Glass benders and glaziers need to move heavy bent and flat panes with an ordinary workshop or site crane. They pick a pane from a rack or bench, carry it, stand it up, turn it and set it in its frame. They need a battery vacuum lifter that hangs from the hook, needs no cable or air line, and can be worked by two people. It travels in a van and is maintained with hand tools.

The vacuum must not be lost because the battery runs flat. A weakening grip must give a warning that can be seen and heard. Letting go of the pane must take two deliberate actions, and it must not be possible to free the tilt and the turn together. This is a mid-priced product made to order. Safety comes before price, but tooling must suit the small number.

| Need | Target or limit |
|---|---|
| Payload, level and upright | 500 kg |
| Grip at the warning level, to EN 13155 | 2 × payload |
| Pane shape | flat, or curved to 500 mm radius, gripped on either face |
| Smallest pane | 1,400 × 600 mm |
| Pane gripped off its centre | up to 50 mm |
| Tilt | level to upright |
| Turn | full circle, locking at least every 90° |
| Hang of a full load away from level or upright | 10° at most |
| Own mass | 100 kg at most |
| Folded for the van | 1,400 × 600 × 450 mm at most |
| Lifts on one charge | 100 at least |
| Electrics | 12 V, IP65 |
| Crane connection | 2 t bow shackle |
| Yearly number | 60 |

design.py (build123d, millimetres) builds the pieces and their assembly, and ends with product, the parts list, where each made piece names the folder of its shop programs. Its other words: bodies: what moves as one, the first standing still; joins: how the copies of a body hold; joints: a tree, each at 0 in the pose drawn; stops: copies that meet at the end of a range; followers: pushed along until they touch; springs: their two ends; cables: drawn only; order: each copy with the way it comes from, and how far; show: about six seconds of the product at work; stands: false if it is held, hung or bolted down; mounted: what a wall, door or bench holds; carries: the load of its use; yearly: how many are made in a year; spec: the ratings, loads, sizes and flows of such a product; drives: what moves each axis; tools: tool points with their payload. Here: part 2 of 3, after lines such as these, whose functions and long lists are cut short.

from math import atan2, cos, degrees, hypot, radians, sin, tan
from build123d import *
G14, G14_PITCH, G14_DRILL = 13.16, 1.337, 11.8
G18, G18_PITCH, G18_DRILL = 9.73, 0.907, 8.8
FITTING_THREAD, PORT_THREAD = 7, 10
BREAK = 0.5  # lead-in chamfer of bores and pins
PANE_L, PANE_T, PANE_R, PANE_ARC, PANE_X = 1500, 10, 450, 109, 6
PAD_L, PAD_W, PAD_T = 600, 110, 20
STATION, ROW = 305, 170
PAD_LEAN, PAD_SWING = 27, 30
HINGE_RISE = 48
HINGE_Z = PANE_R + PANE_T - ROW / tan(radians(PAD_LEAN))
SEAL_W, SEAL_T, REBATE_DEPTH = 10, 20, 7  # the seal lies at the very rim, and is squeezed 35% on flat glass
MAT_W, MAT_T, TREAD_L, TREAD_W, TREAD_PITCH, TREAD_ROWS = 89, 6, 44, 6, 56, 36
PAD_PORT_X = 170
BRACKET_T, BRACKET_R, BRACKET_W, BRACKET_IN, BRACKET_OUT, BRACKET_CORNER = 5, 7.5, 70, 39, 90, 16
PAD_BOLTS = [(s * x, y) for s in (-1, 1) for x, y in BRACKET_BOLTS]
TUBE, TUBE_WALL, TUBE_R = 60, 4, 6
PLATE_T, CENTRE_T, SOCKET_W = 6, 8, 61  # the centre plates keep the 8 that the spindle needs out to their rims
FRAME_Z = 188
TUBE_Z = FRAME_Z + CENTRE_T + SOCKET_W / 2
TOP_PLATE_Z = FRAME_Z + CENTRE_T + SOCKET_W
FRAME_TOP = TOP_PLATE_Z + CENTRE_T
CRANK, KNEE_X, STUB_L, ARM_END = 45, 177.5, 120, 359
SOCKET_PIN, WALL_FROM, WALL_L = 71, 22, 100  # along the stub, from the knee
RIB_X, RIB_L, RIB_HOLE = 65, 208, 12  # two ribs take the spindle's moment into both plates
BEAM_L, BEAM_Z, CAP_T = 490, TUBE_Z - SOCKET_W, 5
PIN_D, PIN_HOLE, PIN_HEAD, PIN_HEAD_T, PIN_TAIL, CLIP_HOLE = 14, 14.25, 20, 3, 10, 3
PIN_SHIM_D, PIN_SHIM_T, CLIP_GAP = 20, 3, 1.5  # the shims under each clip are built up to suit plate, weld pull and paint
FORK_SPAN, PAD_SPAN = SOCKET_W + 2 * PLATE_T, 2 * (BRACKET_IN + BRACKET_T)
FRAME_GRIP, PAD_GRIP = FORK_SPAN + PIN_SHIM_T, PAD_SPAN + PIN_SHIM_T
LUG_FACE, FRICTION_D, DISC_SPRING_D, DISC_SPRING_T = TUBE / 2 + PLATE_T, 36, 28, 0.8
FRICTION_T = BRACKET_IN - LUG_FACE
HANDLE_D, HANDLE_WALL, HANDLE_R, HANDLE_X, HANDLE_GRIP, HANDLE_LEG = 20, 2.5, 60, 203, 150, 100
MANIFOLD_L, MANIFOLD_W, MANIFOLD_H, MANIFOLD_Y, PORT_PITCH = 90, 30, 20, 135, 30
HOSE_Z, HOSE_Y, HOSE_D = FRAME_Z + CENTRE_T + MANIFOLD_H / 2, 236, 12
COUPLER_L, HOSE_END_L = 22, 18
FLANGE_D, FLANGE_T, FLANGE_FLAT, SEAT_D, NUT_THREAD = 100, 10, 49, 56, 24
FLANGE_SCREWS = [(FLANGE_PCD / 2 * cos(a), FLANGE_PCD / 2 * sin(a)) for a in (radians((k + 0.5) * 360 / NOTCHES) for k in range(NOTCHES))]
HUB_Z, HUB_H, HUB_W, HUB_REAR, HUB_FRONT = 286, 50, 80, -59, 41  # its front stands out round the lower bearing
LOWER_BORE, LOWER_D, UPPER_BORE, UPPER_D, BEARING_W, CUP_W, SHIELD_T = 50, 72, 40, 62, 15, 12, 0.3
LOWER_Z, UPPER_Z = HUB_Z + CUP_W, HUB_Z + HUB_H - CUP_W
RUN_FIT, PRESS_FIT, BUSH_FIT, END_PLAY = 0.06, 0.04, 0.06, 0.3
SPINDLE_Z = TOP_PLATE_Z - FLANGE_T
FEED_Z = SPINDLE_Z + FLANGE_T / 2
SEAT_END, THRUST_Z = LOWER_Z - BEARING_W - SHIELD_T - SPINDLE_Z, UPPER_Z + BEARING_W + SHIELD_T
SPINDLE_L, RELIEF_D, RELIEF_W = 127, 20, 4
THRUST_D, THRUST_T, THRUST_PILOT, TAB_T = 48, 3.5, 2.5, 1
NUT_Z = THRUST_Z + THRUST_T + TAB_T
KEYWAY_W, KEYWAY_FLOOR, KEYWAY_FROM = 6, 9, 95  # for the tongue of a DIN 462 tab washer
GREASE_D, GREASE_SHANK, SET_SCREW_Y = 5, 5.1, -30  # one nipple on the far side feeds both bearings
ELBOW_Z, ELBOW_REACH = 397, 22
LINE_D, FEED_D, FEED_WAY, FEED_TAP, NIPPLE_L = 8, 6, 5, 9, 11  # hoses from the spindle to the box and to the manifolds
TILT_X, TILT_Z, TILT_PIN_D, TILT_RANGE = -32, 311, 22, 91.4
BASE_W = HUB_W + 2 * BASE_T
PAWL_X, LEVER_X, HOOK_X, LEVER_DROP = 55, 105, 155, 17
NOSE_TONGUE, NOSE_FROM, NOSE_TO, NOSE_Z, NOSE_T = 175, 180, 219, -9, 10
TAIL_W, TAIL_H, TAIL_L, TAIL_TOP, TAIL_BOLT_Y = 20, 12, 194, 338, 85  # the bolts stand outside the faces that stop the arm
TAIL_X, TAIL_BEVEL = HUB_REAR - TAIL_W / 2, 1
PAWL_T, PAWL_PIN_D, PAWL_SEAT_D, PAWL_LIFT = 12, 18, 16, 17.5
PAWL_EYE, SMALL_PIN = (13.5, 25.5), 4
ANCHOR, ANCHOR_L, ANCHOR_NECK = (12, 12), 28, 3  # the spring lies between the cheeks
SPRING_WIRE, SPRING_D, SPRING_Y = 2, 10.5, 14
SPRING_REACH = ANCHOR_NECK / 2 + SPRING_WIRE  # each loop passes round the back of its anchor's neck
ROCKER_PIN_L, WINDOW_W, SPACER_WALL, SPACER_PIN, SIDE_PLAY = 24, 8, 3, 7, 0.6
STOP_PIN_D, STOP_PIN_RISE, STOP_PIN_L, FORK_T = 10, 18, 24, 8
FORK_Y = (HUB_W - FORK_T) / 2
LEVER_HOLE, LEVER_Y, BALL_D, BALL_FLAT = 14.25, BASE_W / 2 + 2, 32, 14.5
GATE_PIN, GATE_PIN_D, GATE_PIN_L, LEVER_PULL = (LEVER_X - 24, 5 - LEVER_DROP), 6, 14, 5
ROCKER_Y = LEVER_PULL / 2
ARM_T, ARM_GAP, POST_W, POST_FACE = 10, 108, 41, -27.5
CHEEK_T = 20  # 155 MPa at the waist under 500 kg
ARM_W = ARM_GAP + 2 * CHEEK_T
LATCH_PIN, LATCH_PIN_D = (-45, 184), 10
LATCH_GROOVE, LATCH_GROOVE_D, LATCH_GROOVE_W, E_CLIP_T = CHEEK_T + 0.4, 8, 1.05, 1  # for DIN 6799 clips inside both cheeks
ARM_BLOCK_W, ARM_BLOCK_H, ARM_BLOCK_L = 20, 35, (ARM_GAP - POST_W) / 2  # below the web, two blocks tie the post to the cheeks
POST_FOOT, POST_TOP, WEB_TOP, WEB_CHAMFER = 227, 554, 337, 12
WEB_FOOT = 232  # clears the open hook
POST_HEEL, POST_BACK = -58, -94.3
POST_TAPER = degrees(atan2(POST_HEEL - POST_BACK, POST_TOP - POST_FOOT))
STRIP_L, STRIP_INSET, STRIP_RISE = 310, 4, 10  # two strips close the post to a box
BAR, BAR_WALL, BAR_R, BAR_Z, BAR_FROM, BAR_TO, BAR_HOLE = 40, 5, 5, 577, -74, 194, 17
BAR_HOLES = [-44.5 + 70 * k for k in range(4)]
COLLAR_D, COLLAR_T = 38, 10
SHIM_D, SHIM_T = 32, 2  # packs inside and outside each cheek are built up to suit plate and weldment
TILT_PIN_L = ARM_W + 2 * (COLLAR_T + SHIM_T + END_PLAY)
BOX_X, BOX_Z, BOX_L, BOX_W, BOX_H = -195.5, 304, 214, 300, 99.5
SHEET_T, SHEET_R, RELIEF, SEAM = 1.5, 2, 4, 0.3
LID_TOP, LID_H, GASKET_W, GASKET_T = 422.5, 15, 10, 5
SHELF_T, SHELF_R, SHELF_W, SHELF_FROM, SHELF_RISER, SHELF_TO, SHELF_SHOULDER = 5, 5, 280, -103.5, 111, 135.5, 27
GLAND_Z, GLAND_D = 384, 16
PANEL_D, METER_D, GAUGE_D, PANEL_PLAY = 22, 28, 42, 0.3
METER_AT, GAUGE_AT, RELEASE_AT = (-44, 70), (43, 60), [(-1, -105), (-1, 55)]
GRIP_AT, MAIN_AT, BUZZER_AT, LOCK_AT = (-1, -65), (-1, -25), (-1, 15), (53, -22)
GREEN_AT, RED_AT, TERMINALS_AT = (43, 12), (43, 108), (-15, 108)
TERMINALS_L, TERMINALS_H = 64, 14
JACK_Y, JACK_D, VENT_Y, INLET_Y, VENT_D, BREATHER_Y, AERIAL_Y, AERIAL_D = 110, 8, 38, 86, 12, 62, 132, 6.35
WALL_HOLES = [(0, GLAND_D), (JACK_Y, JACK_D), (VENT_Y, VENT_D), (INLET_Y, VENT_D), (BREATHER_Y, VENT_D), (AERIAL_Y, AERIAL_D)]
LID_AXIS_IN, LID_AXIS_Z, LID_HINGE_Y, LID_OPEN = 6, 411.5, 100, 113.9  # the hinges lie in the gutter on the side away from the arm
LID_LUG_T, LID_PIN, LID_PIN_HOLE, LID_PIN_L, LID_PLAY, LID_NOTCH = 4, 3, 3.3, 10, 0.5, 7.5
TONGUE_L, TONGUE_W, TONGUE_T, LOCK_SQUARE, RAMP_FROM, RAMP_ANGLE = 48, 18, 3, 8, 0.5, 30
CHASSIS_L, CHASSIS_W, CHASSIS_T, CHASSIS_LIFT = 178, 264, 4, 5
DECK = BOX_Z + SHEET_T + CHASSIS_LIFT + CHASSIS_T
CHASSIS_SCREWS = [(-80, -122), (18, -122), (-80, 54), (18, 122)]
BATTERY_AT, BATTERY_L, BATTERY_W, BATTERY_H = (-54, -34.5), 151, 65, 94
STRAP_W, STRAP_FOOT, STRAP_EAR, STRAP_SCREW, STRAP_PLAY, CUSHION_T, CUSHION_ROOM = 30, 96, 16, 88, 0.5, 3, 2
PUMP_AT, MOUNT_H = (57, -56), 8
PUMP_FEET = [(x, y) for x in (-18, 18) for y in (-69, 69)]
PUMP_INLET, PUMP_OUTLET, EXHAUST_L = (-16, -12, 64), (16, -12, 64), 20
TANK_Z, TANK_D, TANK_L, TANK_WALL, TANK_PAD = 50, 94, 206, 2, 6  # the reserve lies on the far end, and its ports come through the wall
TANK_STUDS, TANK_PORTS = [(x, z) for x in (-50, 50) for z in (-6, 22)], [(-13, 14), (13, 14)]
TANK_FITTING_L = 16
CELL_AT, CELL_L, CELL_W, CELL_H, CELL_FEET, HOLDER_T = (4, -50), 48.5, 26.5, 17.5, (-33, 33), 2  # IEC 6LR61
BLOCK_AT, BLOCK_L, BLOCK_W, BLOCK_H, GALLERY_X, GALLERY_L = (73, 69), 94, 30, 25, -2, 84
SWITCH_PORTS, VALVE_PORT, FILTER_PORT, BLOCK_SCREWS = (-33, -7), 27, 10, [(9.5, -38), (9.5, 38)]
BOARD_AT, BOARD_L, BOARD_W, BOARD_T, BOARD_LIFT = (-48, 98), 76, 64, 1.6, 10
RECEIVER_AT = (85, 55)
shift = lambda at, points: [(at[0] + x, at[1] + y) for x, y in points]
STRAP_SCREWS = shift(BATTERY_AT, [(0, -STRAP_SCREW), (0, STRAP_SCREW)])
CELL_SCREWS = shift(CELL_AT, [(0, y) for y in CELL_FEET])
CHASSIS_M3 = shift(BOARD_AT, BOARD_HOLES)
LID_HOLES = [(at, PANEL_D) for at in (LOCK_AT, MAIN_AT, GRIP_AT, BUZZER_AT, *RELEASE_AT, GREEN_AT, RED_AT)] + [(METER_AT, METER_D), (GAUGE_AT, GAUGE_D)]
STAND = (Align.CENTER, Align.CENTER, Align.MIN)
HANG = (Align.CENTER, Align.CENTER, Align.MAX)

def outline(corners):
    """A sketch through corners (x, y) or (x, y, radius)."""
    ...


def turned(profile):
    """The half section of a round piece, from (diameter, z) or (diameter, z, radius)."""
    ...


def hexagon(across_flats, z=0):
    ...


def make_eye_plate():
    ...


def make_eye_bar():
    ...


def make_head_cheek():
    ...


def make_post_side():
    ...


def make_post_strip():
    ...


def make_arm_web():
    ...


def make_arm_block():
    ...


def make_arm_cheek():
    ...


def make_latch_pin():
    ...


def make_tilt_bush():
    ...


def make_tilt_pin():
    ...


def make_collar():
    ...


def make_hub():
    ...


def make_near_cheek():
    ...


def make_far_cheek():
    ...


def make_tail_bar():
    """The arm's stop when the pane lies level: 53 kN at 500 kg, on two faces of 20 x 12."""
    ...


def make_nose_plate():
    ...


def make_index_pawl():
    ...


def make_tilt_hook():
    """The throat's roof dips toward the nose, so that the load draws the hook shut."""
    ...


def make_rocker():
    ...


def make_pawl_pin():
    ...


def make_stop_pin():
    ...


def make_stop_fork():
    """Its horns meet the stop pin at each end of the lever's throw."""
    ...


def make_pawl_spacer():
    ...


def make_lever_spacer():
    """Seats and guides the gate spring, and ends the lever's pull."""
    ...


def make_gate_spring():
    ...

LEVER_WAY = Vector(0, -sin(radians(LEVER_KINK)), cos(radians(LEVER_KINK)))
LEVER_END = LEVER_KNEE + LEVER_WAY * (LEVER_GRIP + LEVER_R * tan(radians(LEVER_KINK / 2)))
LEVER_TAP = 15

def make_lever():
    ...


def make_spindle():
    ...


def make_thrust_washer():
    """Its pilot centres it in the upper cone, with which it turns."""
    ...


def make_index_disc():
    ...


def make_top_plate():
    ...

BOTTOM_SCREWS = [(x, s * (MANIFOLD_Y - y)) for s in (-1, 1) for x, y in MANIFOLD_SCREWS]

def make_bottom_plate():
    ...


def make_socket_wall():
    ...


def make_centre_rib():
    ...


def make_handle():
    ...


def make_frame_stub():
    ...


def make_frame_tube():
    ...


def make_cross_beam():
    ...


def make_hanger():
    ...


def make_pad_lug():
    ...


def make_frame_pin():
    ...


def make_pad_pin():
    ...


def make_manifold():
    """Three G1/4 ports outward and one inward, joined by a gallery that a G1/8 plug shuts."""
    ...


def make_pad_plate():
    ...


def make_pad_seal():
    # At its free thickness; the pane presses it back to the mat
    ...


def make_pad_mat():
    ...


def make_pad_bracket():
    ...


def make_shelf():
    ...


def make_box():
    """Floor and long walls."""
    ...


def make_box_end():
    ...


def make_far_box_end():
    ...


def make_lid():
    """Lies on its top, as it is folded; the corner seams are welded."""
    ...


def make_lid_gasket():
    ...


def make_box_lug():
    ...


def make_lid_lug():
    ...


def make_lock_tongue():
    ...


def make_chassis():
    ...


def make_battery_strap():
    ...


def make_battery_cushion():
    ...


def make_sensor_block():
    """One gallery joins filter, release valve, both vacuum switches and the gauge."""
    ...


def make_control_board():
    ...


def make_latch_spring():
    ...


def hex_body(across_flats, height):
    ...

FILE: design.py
def make_hex_bolt(d, length, across_flats, head):
    body = hex_body(across_flats, head)
    with BuildPart() as part:
        add(body)
        Cylinder(d / 2, length, align=HANG)
    return part.part


def make_nut(d, across_flats, height, over_insert=None):
    body = hex_body(across_flats, height)
    with BuildPart() as part:
        add(body)
        if over_insert:
            with Locations((0, 0, height)):
                Cone(across_flats * 0.47, across_flats * 0.4, over_insert - height, align=STAND)
        Hole(d / 2)
    return part.part


def make_cap_screw(d, length, head, key):
    with BuildPart() as part:
        Cylinder(head / 2, d, align=STAND)
        Cylinder(d / 2, length, align=HANG)
        extrude(hexagon(key, d / 2), d, mode=Mode.SUBTRACT)
    return part.part


def make_gate_pin():
    d, length = GATE_PIN_D, GATE_PIN_L
    with BuildPart() as part:
        revolve(turned([(0, 0), (d - 2 * BREAK, 0), (d + 0.1, BREAK), (d, length / 2), (d, length - BREAK), (d - 2 * BREAK, length), (0, length)]))
    return part.part


def make_e_clip():
    with BuildPart() as part:
        with BuildSketch():
            Circle(LATCH_GROOVE_D)
            Circle(LATCH_GROOVE_D / 2, mode=Mode.SUBTRACT)
            Rectangle(LATCH_GROOVE_D, 7, align=(Align.MIN, Align.CENTER), mode=Mode.SUBTRACT)
        extrude(amount=E_CLIP_T)
    return part.part


def make_bearing_cup(d):
    """A taper roller bearing stands on its cup's back face."""
    with BuildPart() as part:
        revolve(turned([(d - 9, 0), (d - 1.2, 0), (d, 0.6), (d, CUP_W), (d - 4, CUP_W)]))
    return part.part


def make_bearing_cone(bore, d):
    with BuildPart() as part:
        revolve(turned([(bore, 0), (d - 9.04, 0), (d - 4.04, CUP_W), (d - 9, BEARING_W - 1), (bore + 8, BEARING_W - 1),
                        (bore + 8, BEARING_W), (bore + 1.2, BEARING_W), (bore, BEARING_W - 0.6)]))
    return part.part


def make_bearing_shield(bore, d):
    """Clamped to the cone's back; its lip runs on the cup's face."""
    top = BEARING_W + SHIELD_T
    with BuildPart() as part:
        revolve(turned([(bore, BEARING_W), (d - 6, BEARING_W), (d - 2.4, CUP_W), (d - 1.6, CUP_W), (d - 5.6, top), (bore, top)]))
    return part.part


def make_tab_washer():
    """Its tongue lies in the spindle's keyway, and its rim is folded up against a flat of the nut once the bearings are set."""
    flat, fold = 18, (Align.MIN, Align.CENTER, Align.MIN)
    with BuildPart() as part:
        with BuildSketch():
            Circle(22)
            Circle(NUT_THREAD / 2 + 0.1, mode=Mode.SUBTRACT)
            with Locations((0, KEYWAY_FLOOR + 0.3)):
                Rectangle(KEYWAY_W - 0.2, 5, align=(Align.CENTER, Align.MIN))
        extrude(amount=TAB_T)
        with Locations(Rot(0, 0, 120) * Pos(flat, 0)):
            Box(flat, 2 * flat, TAB_T, align=fold, mode=Mode.SUBTRACT)
            Box(TAB_T, 16, 5, align=fold)
    return part.part


def make_disc_springs():
    """Two, set back to back; 3.6 high when free."""
    bore, middle, rim = PIN_D + 0.2, FRICTION_T / 2, DISC_SPRING_T
    with BuildPart() as part:
        revolve(turned([(bore, middle - rim), (DISC_SPRING_D, 0), (DISC_SPRING_D, rim), (bore + 2, middle),
                        (DISC_SPRING_D, FRICTION_T - rim), (DISC_SPRING_D, FRICTION_T), (bore, middle + rim)]))
    return part.part


def make_sunk_screw(d, length, key):
    with BuildPart() as part:
        revolve(turned([(0, 0), (2.24 * d, 0), (d, -0.62 * d), (d, -length), (0, -length)]))
        extrude(hexagon(key), -d / 2, mode=Mode.SUBTRACT)
    return part.part


def make_set_screw(d, length, key):
    with BuildPart() as part:
        Cylinder(d / 2, length, align=HANG)
        extrude(hexagon(key), -d / 2, mode=Mode.SUBTRACT)
    return part.part


def make_ring(bore, d, height):
    with BuildPart() as part:
        Cylinder(d / 2, height, align=STAND)
        Hole(bore / 2)
    return part.part


def make_spring_anchor():
    neck, grooved = PAWL_T / 2 + SPRING_Y, SMALL_PIN + 0.1
    with BuildPart() as part:
        revolve(turned([(0, 0), (SMALL_PIN - BREAK, 0), (grooved, 1), (grooved, PAWL_T - 2), (SMALL_PIN, PAWL_T - 1), (SMALL_PIN, neck - 1),
                        (ANCHOR_NECK, neck - 1), (ANCHOR_NECK, neck + 1), (SMALL_PIN, neck + 1), (SMALL_PIN, ANCHOR_L, BREAK), (0, ANCHOR_L)]))
    return part.part


def make_spring_clip():
    """R-clip: the straight leg lies in the pin's cross hole, and the waved leg holds round the pin."""
    wire = 2.5
    wrap = (PIN_D + wire) / 2
    with BuildPart() as part:
        with BuildLine():
            grip = CenterArc((0, 0), wrap, 245, 50)
            crest = JernArc(grip @ 1, grip % 1, 4, -42)
            Line(crest @ 1, crest @ 1 + (crest % 1) * 23)
            shoulder = JernArc(grip @ 0, -(grip % 0), 4, 62)
            leg = Line(shoulder @ 1, shoulder @ 1 + (shoulder % 1) * 20)
            loop = JernArc(leg @ 1, leg % 1, -(leg @ 1).Y / (1 + cos(radians(37))), -217)
            Line(loop @ 1, (31, 0))
        with BuildSketch(Plane.YZ.offset(31)):
            Circle(wire / 2)
        sweep()
    return part.part


def make_end_cap():
    inside = TUBE - 2 * TUBE_WALL
    with BuildPart() as part:
        with BuildSketch():
            RectangleRounded(TUBE, TUBE, TUBE_R - 2)
        extrude(amount=CAP_T)
        chamfer(part.edges().group_by(Axis.Z)[-1], 2.5)
        with BuildSketch():
            RectangleRounded(inside, inside, 3)
            RectangleRounded(inside - 5, inside - 5, 1, mode=Mode.SUBTRACT)
        extrude(amount=-15)
    return part.part


def make_ball_knob():
    with BuildPart() as part:
        with Locations((0, 0, BALL_FLAT)):
            Sphere(BALL_D / 2)
        split(bisect_by=Plane.XY)
        Cylinder(4, LEVER_TAP - 3, align=HANG)
    return part.part


def make_grease_nipple():
    with BuildPart() as part:
        revolve(turned([(1.5, -4), (GREASE_D - BREAK, -4), (GREASE_SHANK, -3), (GREASE_SHANK, 0), (6.5, 0), (6.5, 3), (5, 3), (1.5, 1.5)]))
    return part.part


def make_pane():
    reach = 2 * PANE_R
    edge = (reach * sin(radians(PANE_ARC / 2)), -reach * cos(radians(PANE_ARC / 2)))
    with BuildPart() as part:
        with BuildSketch(Plane.YZ):
            Circle(PANE_R + PANE_T)
            Circle(PANE_R, mode=Mode.SUBTRACT)
            add(outline([(0, 0), (-edge[0], edge[1]), edge]), mode=Mode.INTERSECT)
        extrude(amount=PANE_L / 2, both=True)
    return part.part


# ---- Bought vacuum parts: a fitting's origin is its seat, and its thread points to -z

def make_coupler(shut=False):
    with BuildPart() as part:
        revolve(turned([(0, -FITTING_THREAD), (G14, -FITTING_THREAD), (G14, 0), (19, 0), (19, 5), (25, 5), (25, COUPLER_L, 3), (0, COUPLER_L)]))
        with Locations((0, 0, COUPLER_L)):
            Hole(3.5, 14 if shut else None)
    return part.part


def make_hose_end():
    with BuildPart() as part:
        extrude(hexagon(15), 3)
        Cylinder(G14 / 2, FITTING_THREAD, align=HANG)
        Cylinder(HOSE_D / 2 + 0.3, HOSE_END_L, align=STAND)
        Hole(3.5)
    return part.part


def make_pad_screen():
    with BuildPart() as part:
        Cylinder(G14 / 2, FITTING_THREAD, align=HANG)
        Cylinder(7.5, 1, align=STAND)
        with PolarLocations(3.3, 6):
            Hole(1.3)
        Hole(1.3)
    return part.part


def make_feed_nipple():
    with BuildPart() as part:
        extrude(hexagon(8), 3)
        Cylinder(3, 6, align=HANG)
        Cylinder(FEED_D / 2 + 0.3, NIPPLE_L, align=STAND)
        Hole(1.5)
    return part.part


def make_push_in(thread, across_flats, length, hose):
    with BuildPart() as part:
        extrude(hexagon(across_flats), 5)
        Cylinder(thread / 2, FITTING_THREAD, align=HANG)
        Cylinder(hose / 2 + 2.5, length, align=STAND)
        Hole(hose / 2 - 1)
    return part.part


def make_rib_grommet():
    with BuildPart() as part:
        revolve(turned([(FEED_D, -2), (RIB_HOLE - 1, -2), (RIB_HOLE + 1.5, 0), (RIB_HOLE, 0), (RIB_HOLE, PLATE_T), (16, PLATE_T), (16, PLATE_T + 2, 1), (FEED_D, PLATE_T + 2)]))
    return part.part


SWIVEL_HEX, SWIVEL_RACE, SWIVEL_RISE = 15, 5, ELBOW_Z - SPINDLE_Z - SPINDLE_L


def make_swivel_stem():
    body = hex_body(14, SWIVEL_HEX)
    with BuildPart() as part:
        add(body)
        Cylinder(G14 / 2, FITTING_THREAD, align=HANG)
        with Locations((0, 0, SWIVEL_HEX)):
            CounterBoreHole(3, 5.03, 12)
        with Locations((0, 0, SWIVEL_HEX - SWIVEL_RACE)):
            Cylinder(6.03, 3.06, mode=Mode.SUBTRACT)
    return part.part


def elbow(rise, reach, d=13, bore=6):
    """A push-in elbow: up from z = 0, its mouth toward +x."""
    with BuildPart() as part:
        Cylinder(d / 2, rise + d / 2, align=STAND)
        fillet(part.edges().group_by(Axis.Z)[-1], d / 6)
        with Locations(Plane((0, 0, rise), z_dir=(1, 0, 0))):
            Cylinder(d / 2 - 0.4, reach, align=STAND)
            Cylinder(bore / 2 - 0.1, reach, align=STAND, mode=Mode.SUBTRACT)
        Hole(bore / 2, rise + bore / 2)
    return part.part


def make_swivel_elbow():
    body = elbow(SWIVEL_RISE - SWIVEL_HEX, ELBOW_REACH)
    with BuildPart() as part:
        Cylinder(5, 12, align=HANG)
        with Locations((0, 0, -SWIVEL_RACE)):
            Cylinder(6, 3)  # its bearing, which holds it in the stem
        Hole(3)
        add(body)
    return part.part


def make_gland():
    with BuildPart() as part:
        revolve(turned([(0, -8), (GLAND_D, -8), (GLAND_D, 0), (15.2, 0), (15.2, 20), (19, 20), (19, 25, 3), (0, 25)]))
        extrude(hexagon(19), 3.5)
        extrude(hexagon(19.5, 8), 13)
        Hole(LINE_D / 2)
    return part.part


FILTER_RISE, FITTING_REACH = GLAND_Z - DECK - BLOCK_H, 17


def make_filter():
    top = elbow(FILTER_RISE, FITTING_REACH)
    with BuildPart() as part:
        revolve(turned([(6, -FITTING_THREAD), (G14, -FITTING_THREAD), (G14, 0), (18, 0), (18, 4), (26, 4, 2), (26, 35, 3), (6, 35)]))
        add(top)
    return part.part


def make_gauge_elbow():
    body = elbow(8, 12, 10, 3)
    with BuildPart() as part:
        extrude(hexagon(12), 3)
        Cylinder(G18 / 2, FITTING_THREAD, align=HANG)
        Hole(1.5)
        add(body)
    return part.part


SWITCH_L, PLUG_L = 28, 19


def make_vacuum_switch():
    with BuildPart() as part:
        Cylinder(G14 / 2, FITTING_THREAD, align=HANG)
        extrude(hexagon(19), 8)
        Cylinder(9, SWITCH_L - 5, align=STAND)
        with GridLocations(0, 5, 1, 3):
            Box(4.8, 0.8, SWITCH_L, align=STAND)
    return part.part


def make_switch_plug():
    with BuildPart() as part:
        Box(8, 17, PLUG_L, align=STAND)
        with GridLocations(0, 5, 1, 3):
            Box(4.8, 0.8, 8, align=STAND, mode=Mode.SUBTRACT)
    return part.part


VALVE_L, COIL_Z, COIL_TOP, VALVE_VENT = 50, 23, 46, 7


def make_release_valve():
    """Along z from the sensor block: body, then the elbow to the reserve. The twin coil and the air inlet's elbow stand toward +x."""
    outlet, vent = elbow(VALVE_L, FITTING_REACH), elbow(VALVE_VENT, FITTING_REACH)
    with BuildPart() as part:
        Cylinder(G14 / 2, FITTING_THREAD, align=HANG)
        extrude(hexagon(17), 6)
        with Locations((0, 0, 6)):
            Box(23, 24, 34, align=STAND)
        with Locations(Plane((0, 0, COIL_Z), x_dir=(0, 0, -1), z_dir=(1, 0, 0))):
            Cylinder(5, COIL_TOP, align=STAND)
            with Locations((0, 0, COIL_TOP)):
                Box(28, 28, 32, align=HANG)
                add(vent)
        Hole(3)
        add(outlet)
    return part.part


def make_reserve():
    """Along x; its pad with studs and ports stands on y = 0."""
    barrel = Plane((0, TANK_PAD + TANK_D / 2, 0), z_dir=(1, 0, 0))
    with BuildPart() as part:
        with Locations(barrel):
            Cylinder(TANK_D / 2, TANK_L)
        fillet(part.edges().filter_by(GeomType.CIRCLE), 6)
        with BuildSketch(Plane.XZ), Locations((0, 8)):
            RectangleRounded(120, 44, 5)
        extrude(amount=-TANK_D / 4)
        with Locations(barrel):
            Cylinder(TANK_D / 2 - TANK_WALL, TANK_L - 4 * TANK_WALL, mode=Mode.SUBTRACT)
        with Locations(Plane.XZ):
            with Locations(*TANK_STUDS):
                Cylinder(2.5, 10, align=STAND)
            with Locations(*TANK_PORTS):
                Hole(G14 / 2, TANK_D / 4)
    return part.part


CHECK_L = 30


def make_check_valve():
    with BuildPart() as part:
        Cylinder(G18 / 2, FITTING_THREAD, align=HANG)
        extrude(hexagon(14), 18)
        Cylinder(6.5, CHECK_L, align=STAND)
        Hole(3)
    return part.part


PUMP_MOTOR_Z, PUMP_END = 26, 62


def make_pump():
    with BuildPart() as part:
        with BuildSketch(), Locations((0, -37)):
            RectangleRounded(52, 50, 4)
        extrude(amount=72)
        with BuildSketch():
            RectangleRounded(48, 150, 5)
        extrude(amount=2)
        with Locations(Plane((0, PUMP_INLET[1], PUMP_MOTOR_Z), z_dir=(0, 1, 0))):
            Cylinder(25, PUMP_END - PUMP_INLET[1], align=STAND)
        with Locations(*[Plane(port, z_dir=(0, 1, 0)) for port in (PUMP_INLET, PUMP_OUTLET)]):
            Hole(G18 / 2, PORT_THREAD)
        with Locations(*PUMP_FEET):
            Hole(2.25)
    return part.part


def make_pump_mount():
    with BuildPart() as part:
        Cylinder(5, MOUNT_H, align=STAND)
        with Locations((0, 0, -6)):
            Cylinder(2, MOUNT_H + 14, align=STAND)
    return part.part


# ---- Bought electric and panel parts: a panel part's origin is on the panel's outer face

BATTERY_TABS = [(-24, 64), (24, 64)]


def make_battery():
    with BuildPart() as part:
        with BuildSketch():
            RectangleRounded(BATTERY_W, BATTERY_L, 3)
        extrude(amount=BATTERY_H)
        with Locations(*[(x, y, BATTERY_H) for x, y in BATTERY_TABS]):  # 6.3 tabs
            with Locations((0, -8, 0)):
                Box(6.3, 0.8, 5, align=STAND)
            with Locations((0, -4, 5)):
                Box(6.3, 8.8, 0.8)
    return part.part


def make_cell_holder():
    with BuildPart() as part:
        with BuildSketch():
            RectangleRounded(CELL_W + 2 * HOLDER_T, CELL_L + 2 * HOLDER_T, 3)
        extrude(amount=CELL_H)
        with BuildSketch():
            SlotCenterToCenter(CELL_FEET[1] - CELL_FEET[0], 11, rotation=90)
        extrude(amount=HOLDER_T)
        with BuildSketch(Plane.XY.offset(HOLDER_T)):
            RectangleRounded(CELL_W, CELL_L, 2)
        extrude(amount=CELL_H, mode=Mode.SUBTRACT)
        with Locations(*[(0, y) for y in CELL_FEET]):
            Hole(2.25)
    return part.part


PANEL_DEPTH, TAB_PITCH = 28, 6


def make_panel_unit(thread=PANEL_D, bezel=28, height=2):
    """Switch, button, lamp, buzzer or meter, with two tabs at its back."""
    with BuildPart() as part:
        revolve(turned([(0, height), (thread - 6, height), (thread - 6, height - 1), (thread - 5, height - 1), (thread - 5, height),
                        (bezel - 3, height), (bezel, height - 1.5), (bezel, 0), (thread, 0), (thread, -12),
                        (thread - 3, -12), (thread - 3, 5 - PANEL_DEPTH), (0, 5 - PANEL_DEPTH)]))
        with GridLocations(TAB_PITCH, 0, 2, 1):
            Box(0.8, 2.8, PANEL_DEPTH + 1, align=HANG)
    return part.part


def make_main_switch():
    body = make_panel_unit()
    with BuildPart() as part:
        add(body)
        Box(2, 8, 20, mode=Mode.SUBTRACT)  # keyway
    return part.part


GAUGE_DEPTH = 34


def make_gauge():
    inlet = elbow(GAUGE_DEPTH, 12, 10, 3)
    with BuildPart() as part:
        with Locations(Plane((0, 0, 0), x_dir=(1, 0, 0), z_dir=(0, 0, -1))):
            add(inlet)
        revolve(turned([(0, 1.5), (39, 1.5), (41, 3), (46, 3), (49, 1), (49, 0), (GAUGE_D, 0), (GAUGE_D, -12), (39, -12), (39, -24), (0, -24)]))
        extrude(outline([(-1.5, -4), (1.5, -4), (0, 17)]), 2.3)  # pointer
    return part.part


LOCK_DEPTH = LID_TOP - (BOX_Z + BOX_H - SHEET_T)


def make_lock_housing():
    with BuildPart() as part:
        revolve(turned([(16.1, 2.5), (25, 2.5), (28, 1), (28, 0), (PANEL_D, 0), (PANEL_D, 0.2 - LOCK_DEPTH), (12.1, 0.2 - LOCK_DEPTH), (12.1, -4), (16.1, -4)]))
    return part.part


def make_lock_spindle():
    with BuildPart() as part:
        revolve(turned([(0, 2.5), (16, 2.5), (16, -4), (12, -4), (12, -LOCK_DEPTH), (0, -LOCK_DEPTH)]))
        Box(LOCK_SQUARE, LOCK_SQUARE, LOCK_DEPTH + TONGUE_T - 0.3, align=HANG)
        Box(2, 12, 3, align=STAND, mode=Mode.SUBTRACT)
        with Locations((0, 0, -LOCK_DEPTH)):
            Hole(3, 11)
    return part.part


def make_charge_socket():
    with BuildPart() as part:
        revolve(turned([(5.6, 2), (10, 2), (10, 0), (JACK_D, 0), (JACK_D, -8), (6.5, -8), (6.5, -13), (0, -13), (0, -7), (5.6, -7)]))
    return part.part


def make_silencer():
    with BuildPart() as part:
        revolve(turned([(5, 6), (17, 6, 2), (17, 0), (VENT_D, 0), (VENT_D, -8), (5, -8)]))
    return part.part


def make_breather():
    with BuildPart() as part:
        revolve(turned([(0, 6), (17, 6, 2), (17, 0), (VENT_D, 0), (VENT_D, -8), (7, -8), (7, 4), (0, 4)]))
        with Locations(Plane.YZ), Locations((0, 2.5)):
            Hole(1)
    return part.part


def make_aerial():
    with BuildPart() as part:
        revolve(turned([(0, 22), (9, 22, 3), (10, 0), (AERIAL_D, 0), (AERIAL_D, -8), (0, -8)]))
    return part.part


def make_socket_cap():
    with BuildPart() as part:
        revolve(turned([(0, 4), (11, 4, 1), (11, 2), (6.4, 2), (6.4, -2), (5, -3), (0, -3)]))
    return part.part


def make_case(length, width, height):
    with BuildPart() as part:
        with BuildSketch():
            RectangleRounded(length, width, 2)
        extrude(amount=height)
    return part.part


def make_standoff():
    with BuildPart() as part:
        extrude(hexagon(5.5), BOARD_LIFT)
        Cylinder(1.5, 6, align=HANG)
        with Locations((0, 0, BOARD_LIFT)):
            Hole(1.5, 7)
    return part.part


# ---- Places

def at(origin, z_dir=(0, 0, 1), x_dir=None):
    return Plane(origin, x_dir=x_dir, z_dir=z_dir).location


def upright(x, far_y, z):
    """A plate in the plane of the arm, its thickness from far_y toward -y."""
    return at((x, far_y, z), (0, -1, 0), (1, 0, 0))


def pair(x, z, gap, t):
    return [upright(x, -gap / 2, z), upright(x, gap / 2 + t, z)]


def deck(place, height=0):
    return Vector(BOX_X + place[0], place[1], DECK + height)


def on_lid(place, depth=0):
    return Vector(BOX_X + place[0], place[1], LID_TOP - depth)


UP, DOWN, SIDES = (0, 0, 1), (0, 0, -1), (-1, 1)
CORNERS = [(sx, sy) for sx in SIDES for sy in SIDES]
ARM = Pos(TILT_X, 0, TILT_Z)
PADS = [Pos(sx * STATION, sy * ROW, HINGE_Z) * Rot(sy * PAD_LEAN, 0, 0) * Pos(0, 0, -HINGE_RISE) * Rot(0, 0, 90 - 90 * sx) for sx, sy in CORNERS]
KNEES = [Vector(sx * KNEE_X, sy * ROW, TUBE_Z) for sx, sy in CORNERS]
OUTWARD = [Vector(sx * cos(radians(CRANK)), sy * sin(radians(CRANK))) for sx, sy in CORNERS]
SOCKET_AXES = [at(knee - way * SOCKET_PIN, way.cross(Vector(UP)), way) for knee, way in zip(KNEES, OUTWARD)]
HANGER_AXES = [at((sx * STATION, sy * ROW, TUBE_Z), (0, -sy, 0), (-sx, 0, 0)) for sx, sy in CORNERS]
HINGE_AXES = [at((sx * STATION, sy * ROW, HINGE_Z), (-sx, 0, 0), (0, sx, 0)) for sx, sy in CORNERS]
CLIPS = ([axis * Pos(0, 0, FRAME_GRIP - FORK_SPAN / 2 + CLIP_GAP) for axis in SOCKET_AXES]
         + [axis * Pos(0, 0, FRAME_GRIP - FORK_SPAN / 2 + CLIP_GAP) * Rot(90 - 90 * sx * sy, 0, 0) for axis, (sx, sy) in zip(HANGER_AXES, CORNERS)]
         + [axis * Pos(0, 0, PAD_GRIP - PAD_SPAN / 2 + CLIP_GAP) for axis in HINGE_AXES])
MANIFOLDS = [Rot(0, 0, turn) * Pos(0, -MANIFOLD_Y, HOSE_Z) for turn in (0, 180)]
LOWER_BEARING, UPPER_BEARING = at((0, 0, LOWER_Z), DOWN), Pos(0, 0, UPPER_Z)
LEVER_AT = Vector(LEVER_X, LEVER_Y, TILT_Z - LEVER_DROP)
GATE_SPRING_FROM = Vector(LEVER_X, -HUB_W / 2, LEVER_AT.Z)
ANCHORS = [Vector(PAWL_X + ANCHOR[0], 0, TILT_Z + ANCHOR[1]), Vector(HOOK_X - ANCHOR[0], 0, TILT_Z + ANCHOR[1])]
SPRING_FROM = ANCHORS[0] + (-SPRING_REACH, SPRING_Y, 0)
LID_AXIS = Vector(BOX_X - BOX_L / 2 + LID_AXIS_IN, 0, LID_AXIS_Z)
TANK = Vector(BOX_X, BOX_W / 2, BOX_Z + TANK_Z)
BLOCK = deck(BLOCK_AT, BLOCK_H / 2)
GLAND, JACK, VENT, INLET, BREATHER, AERIAL = (Vector(BOX_X + BOX_L / 2, y, GLAND_Z) for y, d in WALL_HOLES)
RECEIVER = Vector(BOX_X - BOX_L / 2 + SHEET_T, RECEIVER_AT[0], DECK + RECEIVER_AT[1])

if __name__ == "__main__":
    def copies(piece, places):
        return [place * piece for place in places]

    panel_unit = make_panel_unit()
    assembly = Compound(children=[
        ARM * at((BAR_TO, 0, BAR_Z), (1, 0, 0), (0, 1, 0)) * make_eye_plate(),  # Eye plate-1
        ARM * Pos(BAR_FROM, 0, BAR_Z) * make_eye_bar(),  # Eye bar-1
        *copies(make_hex_bolt(16, 90, 24, 10), [ARM * upright(x, -POST_W / 2 - ARM_T - 3, BAR_Z) for x in BAR_HOLES[:2]]),  # Bar bolt
        *copies(make_ring(17, 30, 3), [ARM * at((x, s * (POST_W / 2 + ARM_T), BAR_Z), (0, s, 0)) for s in SIDES for x in BAR_HOLES[:2]]),  # Bar washer
        *copies(make_nut(16, 24, 14.8, 19.6), [ARM * at((x, POST_W / 2 + ARM_T + 3, BAR_Z), (0, 1, 0), (1, 0, 0)) for x in BAR_HOLES[:2]]),  # Bar nut
        *copies(make_head_cheek(), pair(TILT_X, TILT_Z, POST_W, ARM_T)),  # Head cheek
        *copies(make_post_side(), pair(TILT_X, TILT_Z, POST_W - 2 * ARM_T, ARM_T)),  # Post side
        *copies(make_post_strip(), [ARM * at((POST_FACE - STRIP_INSET - PLATE_T, 0, POST_FOOT + STRIP_RISE), (1, 0, 0), (0, 1, 0)),
                                    ARM * Pos(POST_HEEL, 0, POST_FOOT) * Rot(0, -POST_TAPER, 0) * at((STRIP_INSET, 0, STRIP_RISE), (1, 0, 0), (0, 1, 0))]),  # Post strip
        ARM * at((POST_FACE, 0, WEB_FOOT), (1, 0, 0), (0, 1, 0)) * make_arm_web(),  # Arm web-1
        *copies(make_arm_block(), pair(TILT_X + POST_FACE - ARM_BLOCK_W / 2, TILT_Z + WEB_FOOT - ARM_BLOCK_H / 2, POST_W, ARM_BLOCK_L)),  # Arm block
        *copies(make_arm_cheek(), pair(TILT_X, TILT_Z, ARM_GAP, CHEEK_T)),  # Arm cheek
        ARM * at((LATCH_PIN[0], -ARM_W / 2, LATCH_PIN[1]), (0, 1, 0)) * make_latch_pin(),  # Latch pin-1
        *copies(make_e_clip(), [ARM * at((LATCH_PIN[0], s * (ARM_W / 2 - LATCH_GROOVE), LATCH_PIN[1]), (0, -s, 0), (1, 0, 0)) for s in SIDES]),  # Latch clip
        *copies(make_tilt_bush(), [ARM * at((0, s * ARM_GAP / 2, 0), (0, s, 0)) for s in SIDES]),  # Tilt bush
        ARM * at((0, -TILT_PIN_L / 2, 0), (0, 1, 0), UP) * make_tilt_pin(),  # Tilt pin-1

        *copies(make_ring(TILT_PIN_D, SHIM_D, SHIM_T), [ARM * at((0, s * y, 0), (0, s, 0)) for y in (BASE_W / 2, ARM_W / 2 + END_PLAY) for s in SIDES]),  # Tilt shim
        *copies(make_collar(), [ARM * at((0, s * TILT_PIN_L / 2, 0), (0, -s, 0), UP) for s in SIDES]),  # Collar
        *copies(make_ring(2.4, SMALL_PIN, 36), [ARM * Pos(0, s * (TILT_PIN_L - COLLAR_T) / 2, -18) for s in SIDES]),  # Collar pin
        ARM * Pos(0, SET_SCREW_Y, (TILT_PIN_D - RUN_FIT) / 2 + 12) * make_set_screw(8, 12, 4),  # Set screw-1

        Pos(0, 0, HUB_Z) * make_hub(),  # Hub-1
        LOWER_BEARING * make_bearing_cup(LOWER_D),  # Lower bearing cup-1
        UPPER_BEARING * make_bearing_cup(UPPER_D),  # Upper bearing cup-1
        at((0, HUB_W / 2, HUB_Z + HUB_H / 2), (0, 1, 0)) * make_grease_nipple(),  # Grease nipple-1
        upright(0, -HUB_W / 2, TILT_Z) * make_near_cheek(),  # Near cheek-1
        upright(0, BASE_W / 2, TILT_Z) * make_far_cheek(),  # Far cheek-1
        Pos(TAIL_X, 0, TAIL_TOP - TAIL_H) * Rot(0, 0, 90) * make_tail_bar(),  # Tail bar-1
        Pos(NOSE_FROM, 0, TILT_Z + NOSE_Z) * make_nose_plate(),  # Nose plate-1
        upright(PAWL_X, PAWL_T / 2, TILT_Z) * make_index_pawl(),  # Index pawl-1
        upright(HOOK_X, PAWL_T / 2, TILT_Z) * make_tilt_hook(),  # Tilt hook-1
        *copies(make_pawl_pin(), [at((x, BASE_W / 2, TILT_Z), (0, -1, 0), UP) for x in (PAWL_X, HOOK_X)]),  # Pawl pin
        *copies(make_pawl_spacer(), [at((x, s * HUB_W / 2, TILT_Z), (0, -s, 0), UP) for s in SIDES for x in (PAWL_X, HOOK_X)]),  # Pawl spacer
        *copies(make_ring(2.4, SMALL_PIN, ROCKER_PIN_L), [Pos(x, HUB_W / 2 - SPACER_PIN, TILT_Z - ROCKER_PIN_L / 2) for x in (PAWL_X, HOOK_X)]),  # Spacer pin
        *copies(make_spring_anchor(), [at(p - (0, PAWL_T / 2, 0), (0, 1, 0)) for p in ANCHORS]),  # Spring anchor
        at(SPRING_FROM, (1, 0, 0), UP) * make_latch_spring(),  # Latch spring-1
        upright(LEVER_X, ROCKER_Y + PAWL_T / 2, LEVER_AT.Z) * make_rocker(),  # Rocker-1
        upright(LEVER_X, ROCKER_Y - PAWL_T / 2, LEVER_AT.Z) * make_lever_spacer(),  # Lever spacer-1
        at(GATE_SPRING_FROM, (0, 1, 0)) * make_gate_spring(),  # Gate spring-1
        upright(LEVER_X, FORK_Y + FORK_T / 2, LEVER_AT.Z) * make_stop_fork(),  # Stop fork-1
        Pos(LEVER_AT) * make_lever(),  # Lever-1
        *copies(make_ring(2.4, SMALL_PIN, ROCKER_PIN_L), [Pos(LEVER_X, y, LEVER_AT.Z - ROCKER_PIN_L / 2) for y in (ROCKER_Y, FORK_Y)]),  # Rocker pin
        upright(LEVER_X, BASE_W / 2, LEVER_AT.Z + STOP_PIN_RISE) * make_stop_pin(),  # Stop pin-1
        upright(GATE_PIN[0], BASE_W / 2, TILT_Z + GATE_PIN[1]) * make_gate_pin(),  # Gate pin-1
        at(LEVER_AT + LEVER_END, LEVER_WAY) * make_ball_knob(),  # Ball knob-1

        Pos(0, 0, SPINDLE_Z) * make_spindle(),  # Spindle-1
        Pos(0, 0, FRAME_TOP) * make_index_disc(),  # Index disc-1
        *copies(make_sunk_screw(6, 30, 4), [at((x, y, SPINDLE_Z), DOWN) for x, y in FLANGE_SCREWS]),  # Flange screw
        LOWER_BEARING * make_bearing_shield(LOWER_BORE + 2 * BREAK, LOWER_D),  # Lower shield-1
        LOWER_BEARING * make_bearing_cone(LOWER_BORE, LOWER_D),  # Lower bearing cone-1
        UPPER_BEARING * make_bearing_cone(UPPER_BORE, UPPER_D),  # Upper bearing cone-1
        UPPER_BEARING * make_bearing_shield(UPPER_BORE, UPPER_D),  # Upper shield-1
        at((0, 0, THRUST_Z + THRUST_T), DOWN) * make_thrust_washer(),  # Thrust washer-1
        Pos(0, 0, NUT_Z - TAB_T) * make_tab_washer(),  # Tab washer-1
        Pos(0, 0, NUT_Z) * Rot(0, 0, 30) * make_nut(NUT_THREAD, 36, 21.5, 28.7),  # Spindle nut-1
        Pos(0, 0, SPINDLE_Z + SPINDLE_L) * make_swivel_stem(),  # Swivel stem-1
        Pos(0, 0, SPINDLE_Z + SPINDLE_L + SWIVEL_HEX) * Rot(0, 0, 180) * make_swivel_elbow(),  # Swivel elbow-1
        *copies(make_feed_nipple(), [at((s * FLANGE_FLAT, 0, FEED_Z), (s, 0, 0), (0, 1, 0)) for s in SIDES]),  # Feed nipple

        Pos(0, 0, FRAME_Z) * make_bottom_plate(),  # Bottom plate-1
        Pos(0, 0, TOP_PLATE_Z) * make_top_plate(),  # Top plate-1
        *copies(make_socket_wall(), [axis * Pos(0, 0, z) for axis in SOCKET_AXES for z in (-FORK_SPAN / 2, SOCKET_W / 2)]),  # Socket wall
        *copies(make_centre_rib(), [at((s * RIB_X, 0, TUBE_Z), (s, 0, 0), (0, s, 0)) for s in SIDES]),  # Centre rib
        *copies(make_rib_grommet(), [at((s * RIB_X, 0, HOSE_Z), (s, 0, 0)) for s in SIDES]),  # Rib grommet
        *copies(make_handle(), [Rot(0, 0, turn) * Pos(HANDLE_X, 0, FRAME_TOP + HANDLE_D / 2) for turn in (0, 180)]),  # Handle
        *copies(make_frame_stub(), [at(knee, (0, 0, sx * sy), -way) for knee, way, (sx, sy) in zip(KNEES, OUTWARD, CORNERS)]),  # Frame stub
        *copies(make_frame_tube(), [at(knee, (0, 0, -sx * sy), (sx, 0, 0)) for knee, (sx, sy) in zip(KNEES, CORNERS)]),  # Frame tube
        *copies(make_cross_beam(), [Pos(s * STATION, 0, BEAM_Z) * Rot(0, 0, 90) for s in SIDES]),  # Cross beam
        *copies(make_hanger(), [Pos(0, sy * ROW, 0) * p for sx, sy in CORNERS for p in pair(sx * STATION, TUBE_Z, SOCKET_W, PLATE_T)]),  # Hanger
        *copies(make_pad_lug(), [at((sx * STATION + s * TUBE / 2, sy * ROW, HINGE_Z), (s, 0, 0), (0, s, 0)) for sx, sy in CORNERS for s in SIDES]),  # Pad lug
        *copies(make_end_cap(), [at((sx * ARM_END, sy * ROW, TUBE_Z), (sx, 0, 0), UP) for sx, sy in CORNERS]
                + [at((sx * STATION, sy * BEAM_L / 2, BEAM_Z), (0, sy, 0), UP) for sx, sy in CORNERS]),  # End cap
        *copies(make_frame_pin(), [axis * Pos(0, 0, -FORK_SPAN / 2) for axis in SOCKET_AXES + HANGER_AXES]),  # Frame pin
        *copies(make_pad_pin(), [axis * Pos(0, 0, -PAD_SPAN / 2) for axis in HINGE_AXES]),  # Pad pin
        *copies(make_ring(PIN_D + BREAK, FRICTION_D, FRICTION_T), [axis * Pos(0, 0, -BRACKET_IN) for axis in HINGE_AXES]),  # Friction washer
        *copies(make_disc_springs(), [axis * Pos(0, 0, LUG_FACE) for axis in HINGE_AXES]),  # Disc spring
        *copies(make_ring(PIN_D + 0.1, PIN_SHIM_D, PIN_SHIM_T), [axis * Pos(0, 0, FORK_SPAN / 2) for axis in SOCKET_AXES + HANGER_AXES]
                + [axis * Pos(0, 0, PAD_SPAN / 2) for axis in HINGE_AXES]),  # Pin shim
        *copies(make_spring_clip(), CLIPS),  # Spring clip
        *copies(make_manifold(), MANIFOLDS),  # Manifold
        *copies(make_sunk_screw(5, 16, 3), [at((x, y, FRAME_Z), DOWN) for x, y in BOTTOM_SCREWS]),  # Manifold screw
        *copies(make_set_screw(G18, 6, 5), [m * at((MANIFOLD_L / 2, 0, 0), (1, 0, 0)) for m in MANIFOLDS]),  # Gallery plug
        *copies(make_coupler(), [m * upright(s * PORT_PITCH, -MANIFOLD_W / 2, 0) for m in MANIFOLDS for s in SIDES]),  # Hose coupler
        *copies(make_coupler(shut=True), [m * upright(0, -MANIFOLD_W / 2, 0) for m in MANIFOLDS]),  # Spare coupler
        *copies(make_hose_end(), [pad * Pos(PAD_PORT_X, 0, 0) for pad in PADS]),  # Hose end
        *copies(make_push_in(G14, 17, HOSE_END_L, FEED_D), [m * at((0, MANIFOLD_W / 2, 0), (0, 1, 0), (1, 0, 0)) for m in MANIFOLDS]),  # Feed fitting

        *copies(make_pad_plate(), [pad * Pos(0, 0, -PAD_T) for pad in PADS]),  # Pad plate
        *copies(make_pad_seal(), [pad * Pos(0, 0, REBATE_DEPTH - PAD_T - SEAL_T) for pad in PADS]),  # Pad seal
        *copies(make_pad_mat(), [pad * Pos(0, 0, -PAD_T - MAT_T) for pad in PADS]),  # Pad mat
        *copies(make_pad_screen(), [pad * at((PAD_PORT_X, 0, -PAD_T), DOWN) for pad in PADS]),  # Pad screen
        *copies(make_pad_bracket(), [pad * Rot(0, 0, turn) for pad in PADS for turn in (180, 0)]),  # Pad bracket
        *copies(make_ring(8.4, 16, 1.6), [pad * Pos(x, y, BRACKET_T) for pad in PADS for x, y in PAD_BOLTS]),  # Pad washer
        *copies(make_hex_bolt(8, 18, 13, 5.3), [pad * Pos(x, y, BRACKET_T + 1.6) for pad in PADS for x, y in PAD_BOLTS]),  # Pad bolt

        Pos(BOX_X, 0, BOX_Z) * make_shelf(),  # Shelf-1
        *copies(make_hex_bolt(8, 20, 13, 5.3), [Pos(TAIL_X, s * TAIL_BOLT_Y, TAIL_TOP + SHELF_T) * Rot(0, 0, 30) for s in SIDES]),  # Shelf bolt
        Pos(BOX_X, 0, BOX_Z) * make_box(),  # Box-1
        Pos(BOX_X, 0, BOX_Z) * Rot(0, 0, -90) * make_box_end(),  # Box end-1
        Pos(BOX_X, 0, BOX_Z) * Rot(0, 0, 90) * make_far_box_end(),  # Far box end-1
        at(on_lid((0, 0)), DOWN, (1, 0, 0)) * make_lid(),  # Lid-1
        Pos(on_lid((0, 0), SHEET_T + GASKET_T)) * make_lid_gasket(),  # Lid gasket-1
        *copies(make_box_lug(), pair(LID_AXIS.X, LID_AXIS_Z, 2 * LID_HINGE_Y - LID_LUG_T, LID_LUG_T)),  # Box lug
        *copies(make_lid_lug(), pair(LID_AXIS.X, LID_AXIS_Z, 2 * (LID_HINGE_Y + LID_PLAY) + LID_LUG_T, LID_LUG_T)),  # Lid lug
        *copies(make_ring(1.8, LID_PIN, LID_PIN_L), [at(LID_AXIS + (0, s * (LID_HINGE_Y - LID_LUG_T / 2 - LID_PLAY), 0), (0, s, 0)) for s in SIDES]),  # Hinge pin
        Pos(on_lid(LOCK_AT)) * make_lock_housing(),  # Lock housing-1
        Pos(on_lid(LOCK_AT)) * make_lock_spindle(),  # Lock spindle-1
        Pos(on_lid(LOCK_AT, LOCK_DEPTH + TONGUE_T)) * Rot(0, 0, 90) * make_lock_tongue(),  # Lock tongue-1
        at(on_lid(LOCK_AT, LOCK_DEPTH + TONGUE_T), DOWN) * make_hex_bolt(6, 10, 10, 4),  # Tongue bolt-1
        Pos(on_lid(MAIN_AT)) * make_main_switch(),  # Main switch-1
        Pos(on_lid(GRIP_AT)) * panel_unit,  # Grip button-1
        Pos(on_lid(BUZZER_AT)) * panel_unit,  # Buzzer-1
        *copies(panel_unit, [Pos(on_lid(p)) for p in RELEASE_AT]),  # Release button
        Pos(on_lid(GREEN_AT)) * panel_unit,  # Green lamp-1
        Pos(on_lid(RED_AT)) * panel_unit,  # Red lamp-1
        *copies(make_nut(PANEL_D, 25, 3), [at(on_lid(p, SHEET_T), DOWN, (1, 0, 0)) for p, d in LID_HOLES if d == PANEL_D]),  # Panel nut
        Pos(on_lid(METER_AT)) * make_panel_unit(METER_D, 35, 6.5),  # Voltmeter-1
        at(on_lid(METER_AT, SHEET_T), DOWN) * make_nut(METER_D, 32, 5),  # Voltmeter nut-1
        Pos(on_lid(GAUGE_AT)) * Rot(0, 0, 180) * make_gauge(),  # Gauge-1
        at(on_lid(GAUGE_AT, SHEET_T), DOWN) * make_nut(GAUGE_D, 46, 7),  # Gauge nut-1
        at(on_lid(TERMINALS_AT, SHEET_T), DOWN, (1, 0, 0)) * make_case(TERMINALS_L, 12, TERMINALS_H),  # Terminal strip-1
        at(GLAND, (1, 0, 0), UP) * make_gland(),  # Gland-1
        at(GLAND - (SHEET_T, 0, 0), (-1, 0, 0)) * make_nut(GLAND_D, 20, 4),  # Gland nut-1
        at(JACK, (1, 0, 0)) * make_charge_socket(),  # Charge socket-1
        at(JACK - (SHEET_T, 0, 0), (-1, 0, 0)) * make_nut(JACK_D, 13, 4),  # Socket nut-1
        *copies(make_silencer(), [at(p, (1, 0, 0)) for p in (VENT, INLET)]),  # Silencer
        at(BREATHER, (1, 0, 0), UP) * make_breather(),  # Breather-1
        *copies(make_nut(VENT_D, 16, 4), [at(p - (SHEET_T, 0, 0), (-1, 0, 0)) for p in (VENT, INLET, BREATHER)]),  # Vent nut
        at(AERIAL, (1, 0, 0)) * make_aerial(),  # Aerial-1
        at(AERIAL - (SHEET_T, 0, 0), (-1, 0, 0)) * make_nut(AERIAL_D, 8, 2),  # Aerial nut-1
        at(JACK, (1, 0, 0)) * make_socket_cap(),  # Socket cap-1
        at(RECEIVER, (1, 0, 0), (0, 1, 0)) * make_case(40, 28, 13),  # Receiver-1
        Pos(TANK) * make_reserve(),  # Reserve-1
        *copies(make_nut(5, 8, 4.7, 6.2), [at(TANK + (x, -SHEET_T, z), (0, -1, 0)) for x, z in TANK_STUDS]),  # Reserve nut
        *copies(make_push_in(G14, 17, TANK_FITTING_L, LINE_D), [at(TANK + (x, 0, z), (0, -1, 0)) for x, z in TANK_PORTS]),  # Reserve fitting

        Pos(deck((0, 0), -CHASSIS_T)) * make_chassis(),  # Chassis-1
        *copies(make_ring(5.3, 12, CHASSIS_LIFT), [Pos(deck(p, -CHASSIS_T - CHASSIS_LIFT)) for p in CHASSIS_SCREWS]),  # Chassis spacer
        *copies(make_cap_screw(5, 16, 8.5, 4), [Pos(deck(p)) for p in CHASSIS_SCREWS]),  # Chassis screw
        Pos(deck(BATTERY_AT)) * make_battery(),  # Battery-1
        Pos(deck(BATTERY_AT)) * make_battery_strap(),  # Battery strap-1
        Pos(deck(BATTERY_AT, BATTERY_H + CUSHION_ROOM - CUSHION_T)) * make_battery_cushion(),  # Battery cushion-1
        *copies(make_cap_screw(4, 8, 7, 3), [Pos(deck(p, SHEET_T)) for p in STRAP_SCREWS] + [Pos(deck(p, HOLDER_T)) for p in CELL_SCREWS]),  # Deck screw
        *copies(make_pump_mount(), [Pos(deck(p)) for p in shift(PUMP_AT, PUMP_FEET)]),  # Pump mount
        Pos(deck(PUMP_AT, MOUNT_H)) * make_pump(),  # Pump-1
        *copies(make_nut(4, 7, 3.2, 5), [Pos(deck(p, MOUNT_H + 2)) for p in shift(PUMP_AT, PUMP_FEET)]),  # Pump nut
        at(deck(PUMP_AT, MOUNT_H) + PUMP_INLET, (0, 1, 0)) * make_check_valve(),  # Check valve-1
        at(deck(PUMP_AT, MOUNT_H) + PUMP_OUTLET, (0, 1, 0)) * make_push_in(G18, 14, EXHAUST_L, LINE_D),  # Exhaust fitting-1
        Pos(deck(CELL_AT)) * make_cell_holder(),  # Cell holder-1
        Pos(deck(CELL_AT, HOLDER_T)) * make_case(CELL_W, CELL_L, CELL_H),  # Alarm cell-1
        Pos(BLOCK) * make_sensor_block(),  # Sensor block-1
        *copies(make_cap_screw(4, 30, 7, 3), [Pos(deck(p, BLOCK_H)) for p in shift(BLOCK_AT, BLOCK_SCREWS)]),  # Block screw
        *copies(make_vacuum_switch(), [at(BLOCK + (-BLOCK_W / 2, y, 0), (-1, 0, 0), UP) for y in SWITCH_PORTS]),  # Vacuum switch
        *copies(make_switch_plug(), [at(BLOCK + (5 - BLOCK_W / 2 - SWITCH_L, y, 0), (-1, 0, 0), UP) for y in SWITCH_PORTS]),  # Switch plug
        at(BLOCK + (-BLOCK_W / 2, VALVE_PORT, 0), (-1, 0, 0), UP) * make_release_valve(),  # Release valve-1
        at(BLOCK + (GALLERY_X, FILTER_PORT, BLOCK_H / 2), UP, (0, -1, 0)) * make_filter(),  # Filter-1
        at(BLOCK + (GALLERY_X, BLOCK_L / 2, 0), (0, 1, 0), (-1, 0, 0)) * make_gauge_elbow(),  # Gauge elbow-1
        *copies(make_standoff(), [Pos(deck(p)) for p in CHASSIS_M3]),  # Standoff
        Pos(deck(BOARD_AT, BOARD_LIFT)) * make_control_board(),  # Control board-1
        *copies(make_cap_screw(3, 6, 5.5, 2.5), [Pos(deck(p, BOARD_LIFT + BOARD_T)) for p in CHASSIS_M3]),  # Board screw

        Pos(PANE_X, 0, PANE_R + PANE_T) * make_pane(),  # Pane-1
    ])

# ---- Product

S355, S235, CRMO, C45, DC01, ALU = "structural steel S355", "mild steel S235", "alloy steel 42CrMo4", "steel C45", "steel DC01", "aluminium 6061-T6"
YELLOW, GREY, SLATE, BLACKENED, ZINC = "#d29a12 paint", "#8b8a8c paint", "#727b87 paint", "blackened steel", "zinc steel"
MADE = {
    (S355, SLATE): ["Eye plate", "Eye bar"],
    (S355, GREY): ["Head cheek", "Post side", "Post strip", "Arm web", "Arm block", "Arm cheek", "Hub", "Near cheek", "Far cheek", "Nose plate"],
    ("wear steel 450 HB", GREY): ["Tail bar"],
    (S355, ZINC): ["Index disc", "Stop fork"],
    ("wear steel 450 HB", ZINC): ["Index pawl", "Tilt hook", "Rocker"],
    (S355, YELLOW): ["Bottom plate", "Top plate", "Socket wall", "Centre rib", "Frame stub", "Frame tube", "Cross beam", "Hanger", "Pad lug", "Pad bracket"],
    (S235, YELLOW): ["Handle", "Shelf", "Box lug", "Lid lug"],
    (S235, ZINC): ["Lever", "Lock tongue", "Chassis"],
    (DC01, YELLOW): ["Box", "Box end", "Far box end", "Lid"],
    (DC01, ZINC): ["Battery strap"],
    (CRMO, ZINC): ["Tilt pin", "Spindle", "Thrust washer", "Pawl pin", "Stop pin"],  # from quenched and tempered bar
    (CRMO, BLACKENED): ["Latch pin"],
    (C45, ZINC): ["Pawl spacer"],
    (C45, BLACKENED): ["Collar", "Frame pin", "Pad pin"],
    ("phosphor bronze", "bronze"): ["Tilt bush"],
    ("acetal (POM)", "black plastic"): ["Lever spacer"],
    ("stainless spring steel 301", "stainless steel"): ["Latch spring", "Gate spring"],
    (ALU, "aluminium"): ["Pad plate", "Manifold", "Sensor block"],
    ("foam", "black rubber"): ["Pad seal", "Lid gasket", "Battery cushion"],  # closed-cell EPDM sponge
    ("rubber EPDM", "dark grey rubber"): ["Pad mat"],
    ("FR4", "green plastic"): ["Control board"],
}


def male(d, pitch, length=FITTING_THREAD, start=0):
    return {"male": True, "d": d, "pitch": pitch, "from": [0, 0, start], "to": [0, 0, start - length]}


def female(d, pitch, start, end):
    return {"male": False, "d": d, "pitch": pitch, "from": [0, 0, start], "to": [0, 0, end]}


def unit(name, material, finish, grams, *threads):
    return {"bought": name, "material": material, "finish": finish, "grams": grams, **({"threads": list(threads)} if threads else {})}


G14_MALE, G18_MALE, PANEL_MALE = male(G14, G14_PITCH), male(G18, G18_PITCH), male(PANEL_D, 1, 12)
SWIVEL, LOCK = "rotary push-in elbow G1/4 for 8 hose, sealed, on ball bearings", "quarter-turn cabinet lock M22 IP65 with its own stops"
BOUGHT = {
    "Bar bolt": {"bought": "ISO4017 M16x90", "finish": BLACKENED}, "Bar washer": {"bought": "ISO7089 M16"}, "Bar nut": {"bought": "ISO7040 M16"},
    "Set screw": {"bought": "ISO4026 M8x12"}, "Flange screw": {"bought": "ISO10642 M6x30"}, "Spindle nut": {"bought": "ISO7040 M24"},
    "Manifold screw": {"bought": "ISO10642 M5x16"}, "Pad washer": {"bought": "ISO7089 M8"}, "Pad bolt": {"bought": "ISO4017 M8x18"},
    "Shelf bolt": {"bought": "ISO4017 M8x20", "finish": BLACKENED}, "Reserve nut": {"bought": "ISO7040 M5"},
    "Tongue bolt": {"bought": "ISO4017 M6x10"}, "Chassis screw": {"bought": "ISO4762 M5x16"}, "Deck screw": {"bought": "ISO4762 M4x8"},
    "Pump nut": {"bought": "ISO10511 M4"}, "Block screw": {"bought": "ISO4762 M4x30"}, "Board screw": {"bought": "ISO4762 M3x6"},
    "Charge socket": {"bought": "JACK 5.5x2.1"}, "Socket nut": {"bought": "ISO4035 M8x1"},
    "Latch clip": {"bought": "DIN6799 8"}, "Gate pin": unit("half-length taper grooved pin ISO 8745 6x14", "steel", ZINC, 3),
    "Lower bearing cup": unit("taper roller bearing 32910, 50 x 72 x 15: cup", "bearing steel 100Cr6", "steel", 70),
    "Lower bearing cone": unit("taper roller bearing 32910, 50 x 72 x 15: cone with rollers", "bearing steel 100Cr6", "steel", 120),
    "Upper bearing cup": unit("taper roller bearing 32908, 40 x 62 x 15: cup", "bearing steel 100Cr6", "steel", 60),
    "Upper bearing cone": unit("taper roller bearing 32908, 40 x 62 x 15: cone with rollers", "bearing steel 100Cr6", "steel", 100),
    "Lower shield": unit("Nilos grease ring 32910 AV", "steel", ZINC, 6), "Upper shield": unit("Nilos grease ring 32908 AV", "steel", ZINC, 5),
    "Tab washer": unit("tab washer with inner tongue DIN 462 24", "steel", ZINC, 8),
    "Tilt shim": unit("pack of shim washers DIN 988 22 x 32, 0.1 to 1 each", "steel", ZINC, 7),
    "Pin shim": unit("pack of shim washers DIN 988 14 x 20, 0.5 to 1 each", "steel", ZINC, 4),
    "Friction washer": unit("friction washer 14.5 x 36 x 3", "phenolic laminate", "black plastic", 4),
    "Disc spring": {**unit("pair of disc springs DIN 2093 C 28 in series, 3.6 high when free", "stainless spring steel 301", "stainless steel", 6), "flexible": True},
    "Spacer pin": unit("spring pin ISO 8752 4x24", "spring steel", BLACKENED, 1.5),
    "Hinge pin": unit("spring pin ISO 8752 3x10", "stainless spring steel 301", "stainless steel", 0.4),
    "Spring anchor": unit("grooved pin with neck DIN 1469 C 4x28", "steel", ZINC, 3),
    "Collar pin": unit("spring pin ISO 8752 4x36", "spring steel", BLACKENED, 2),
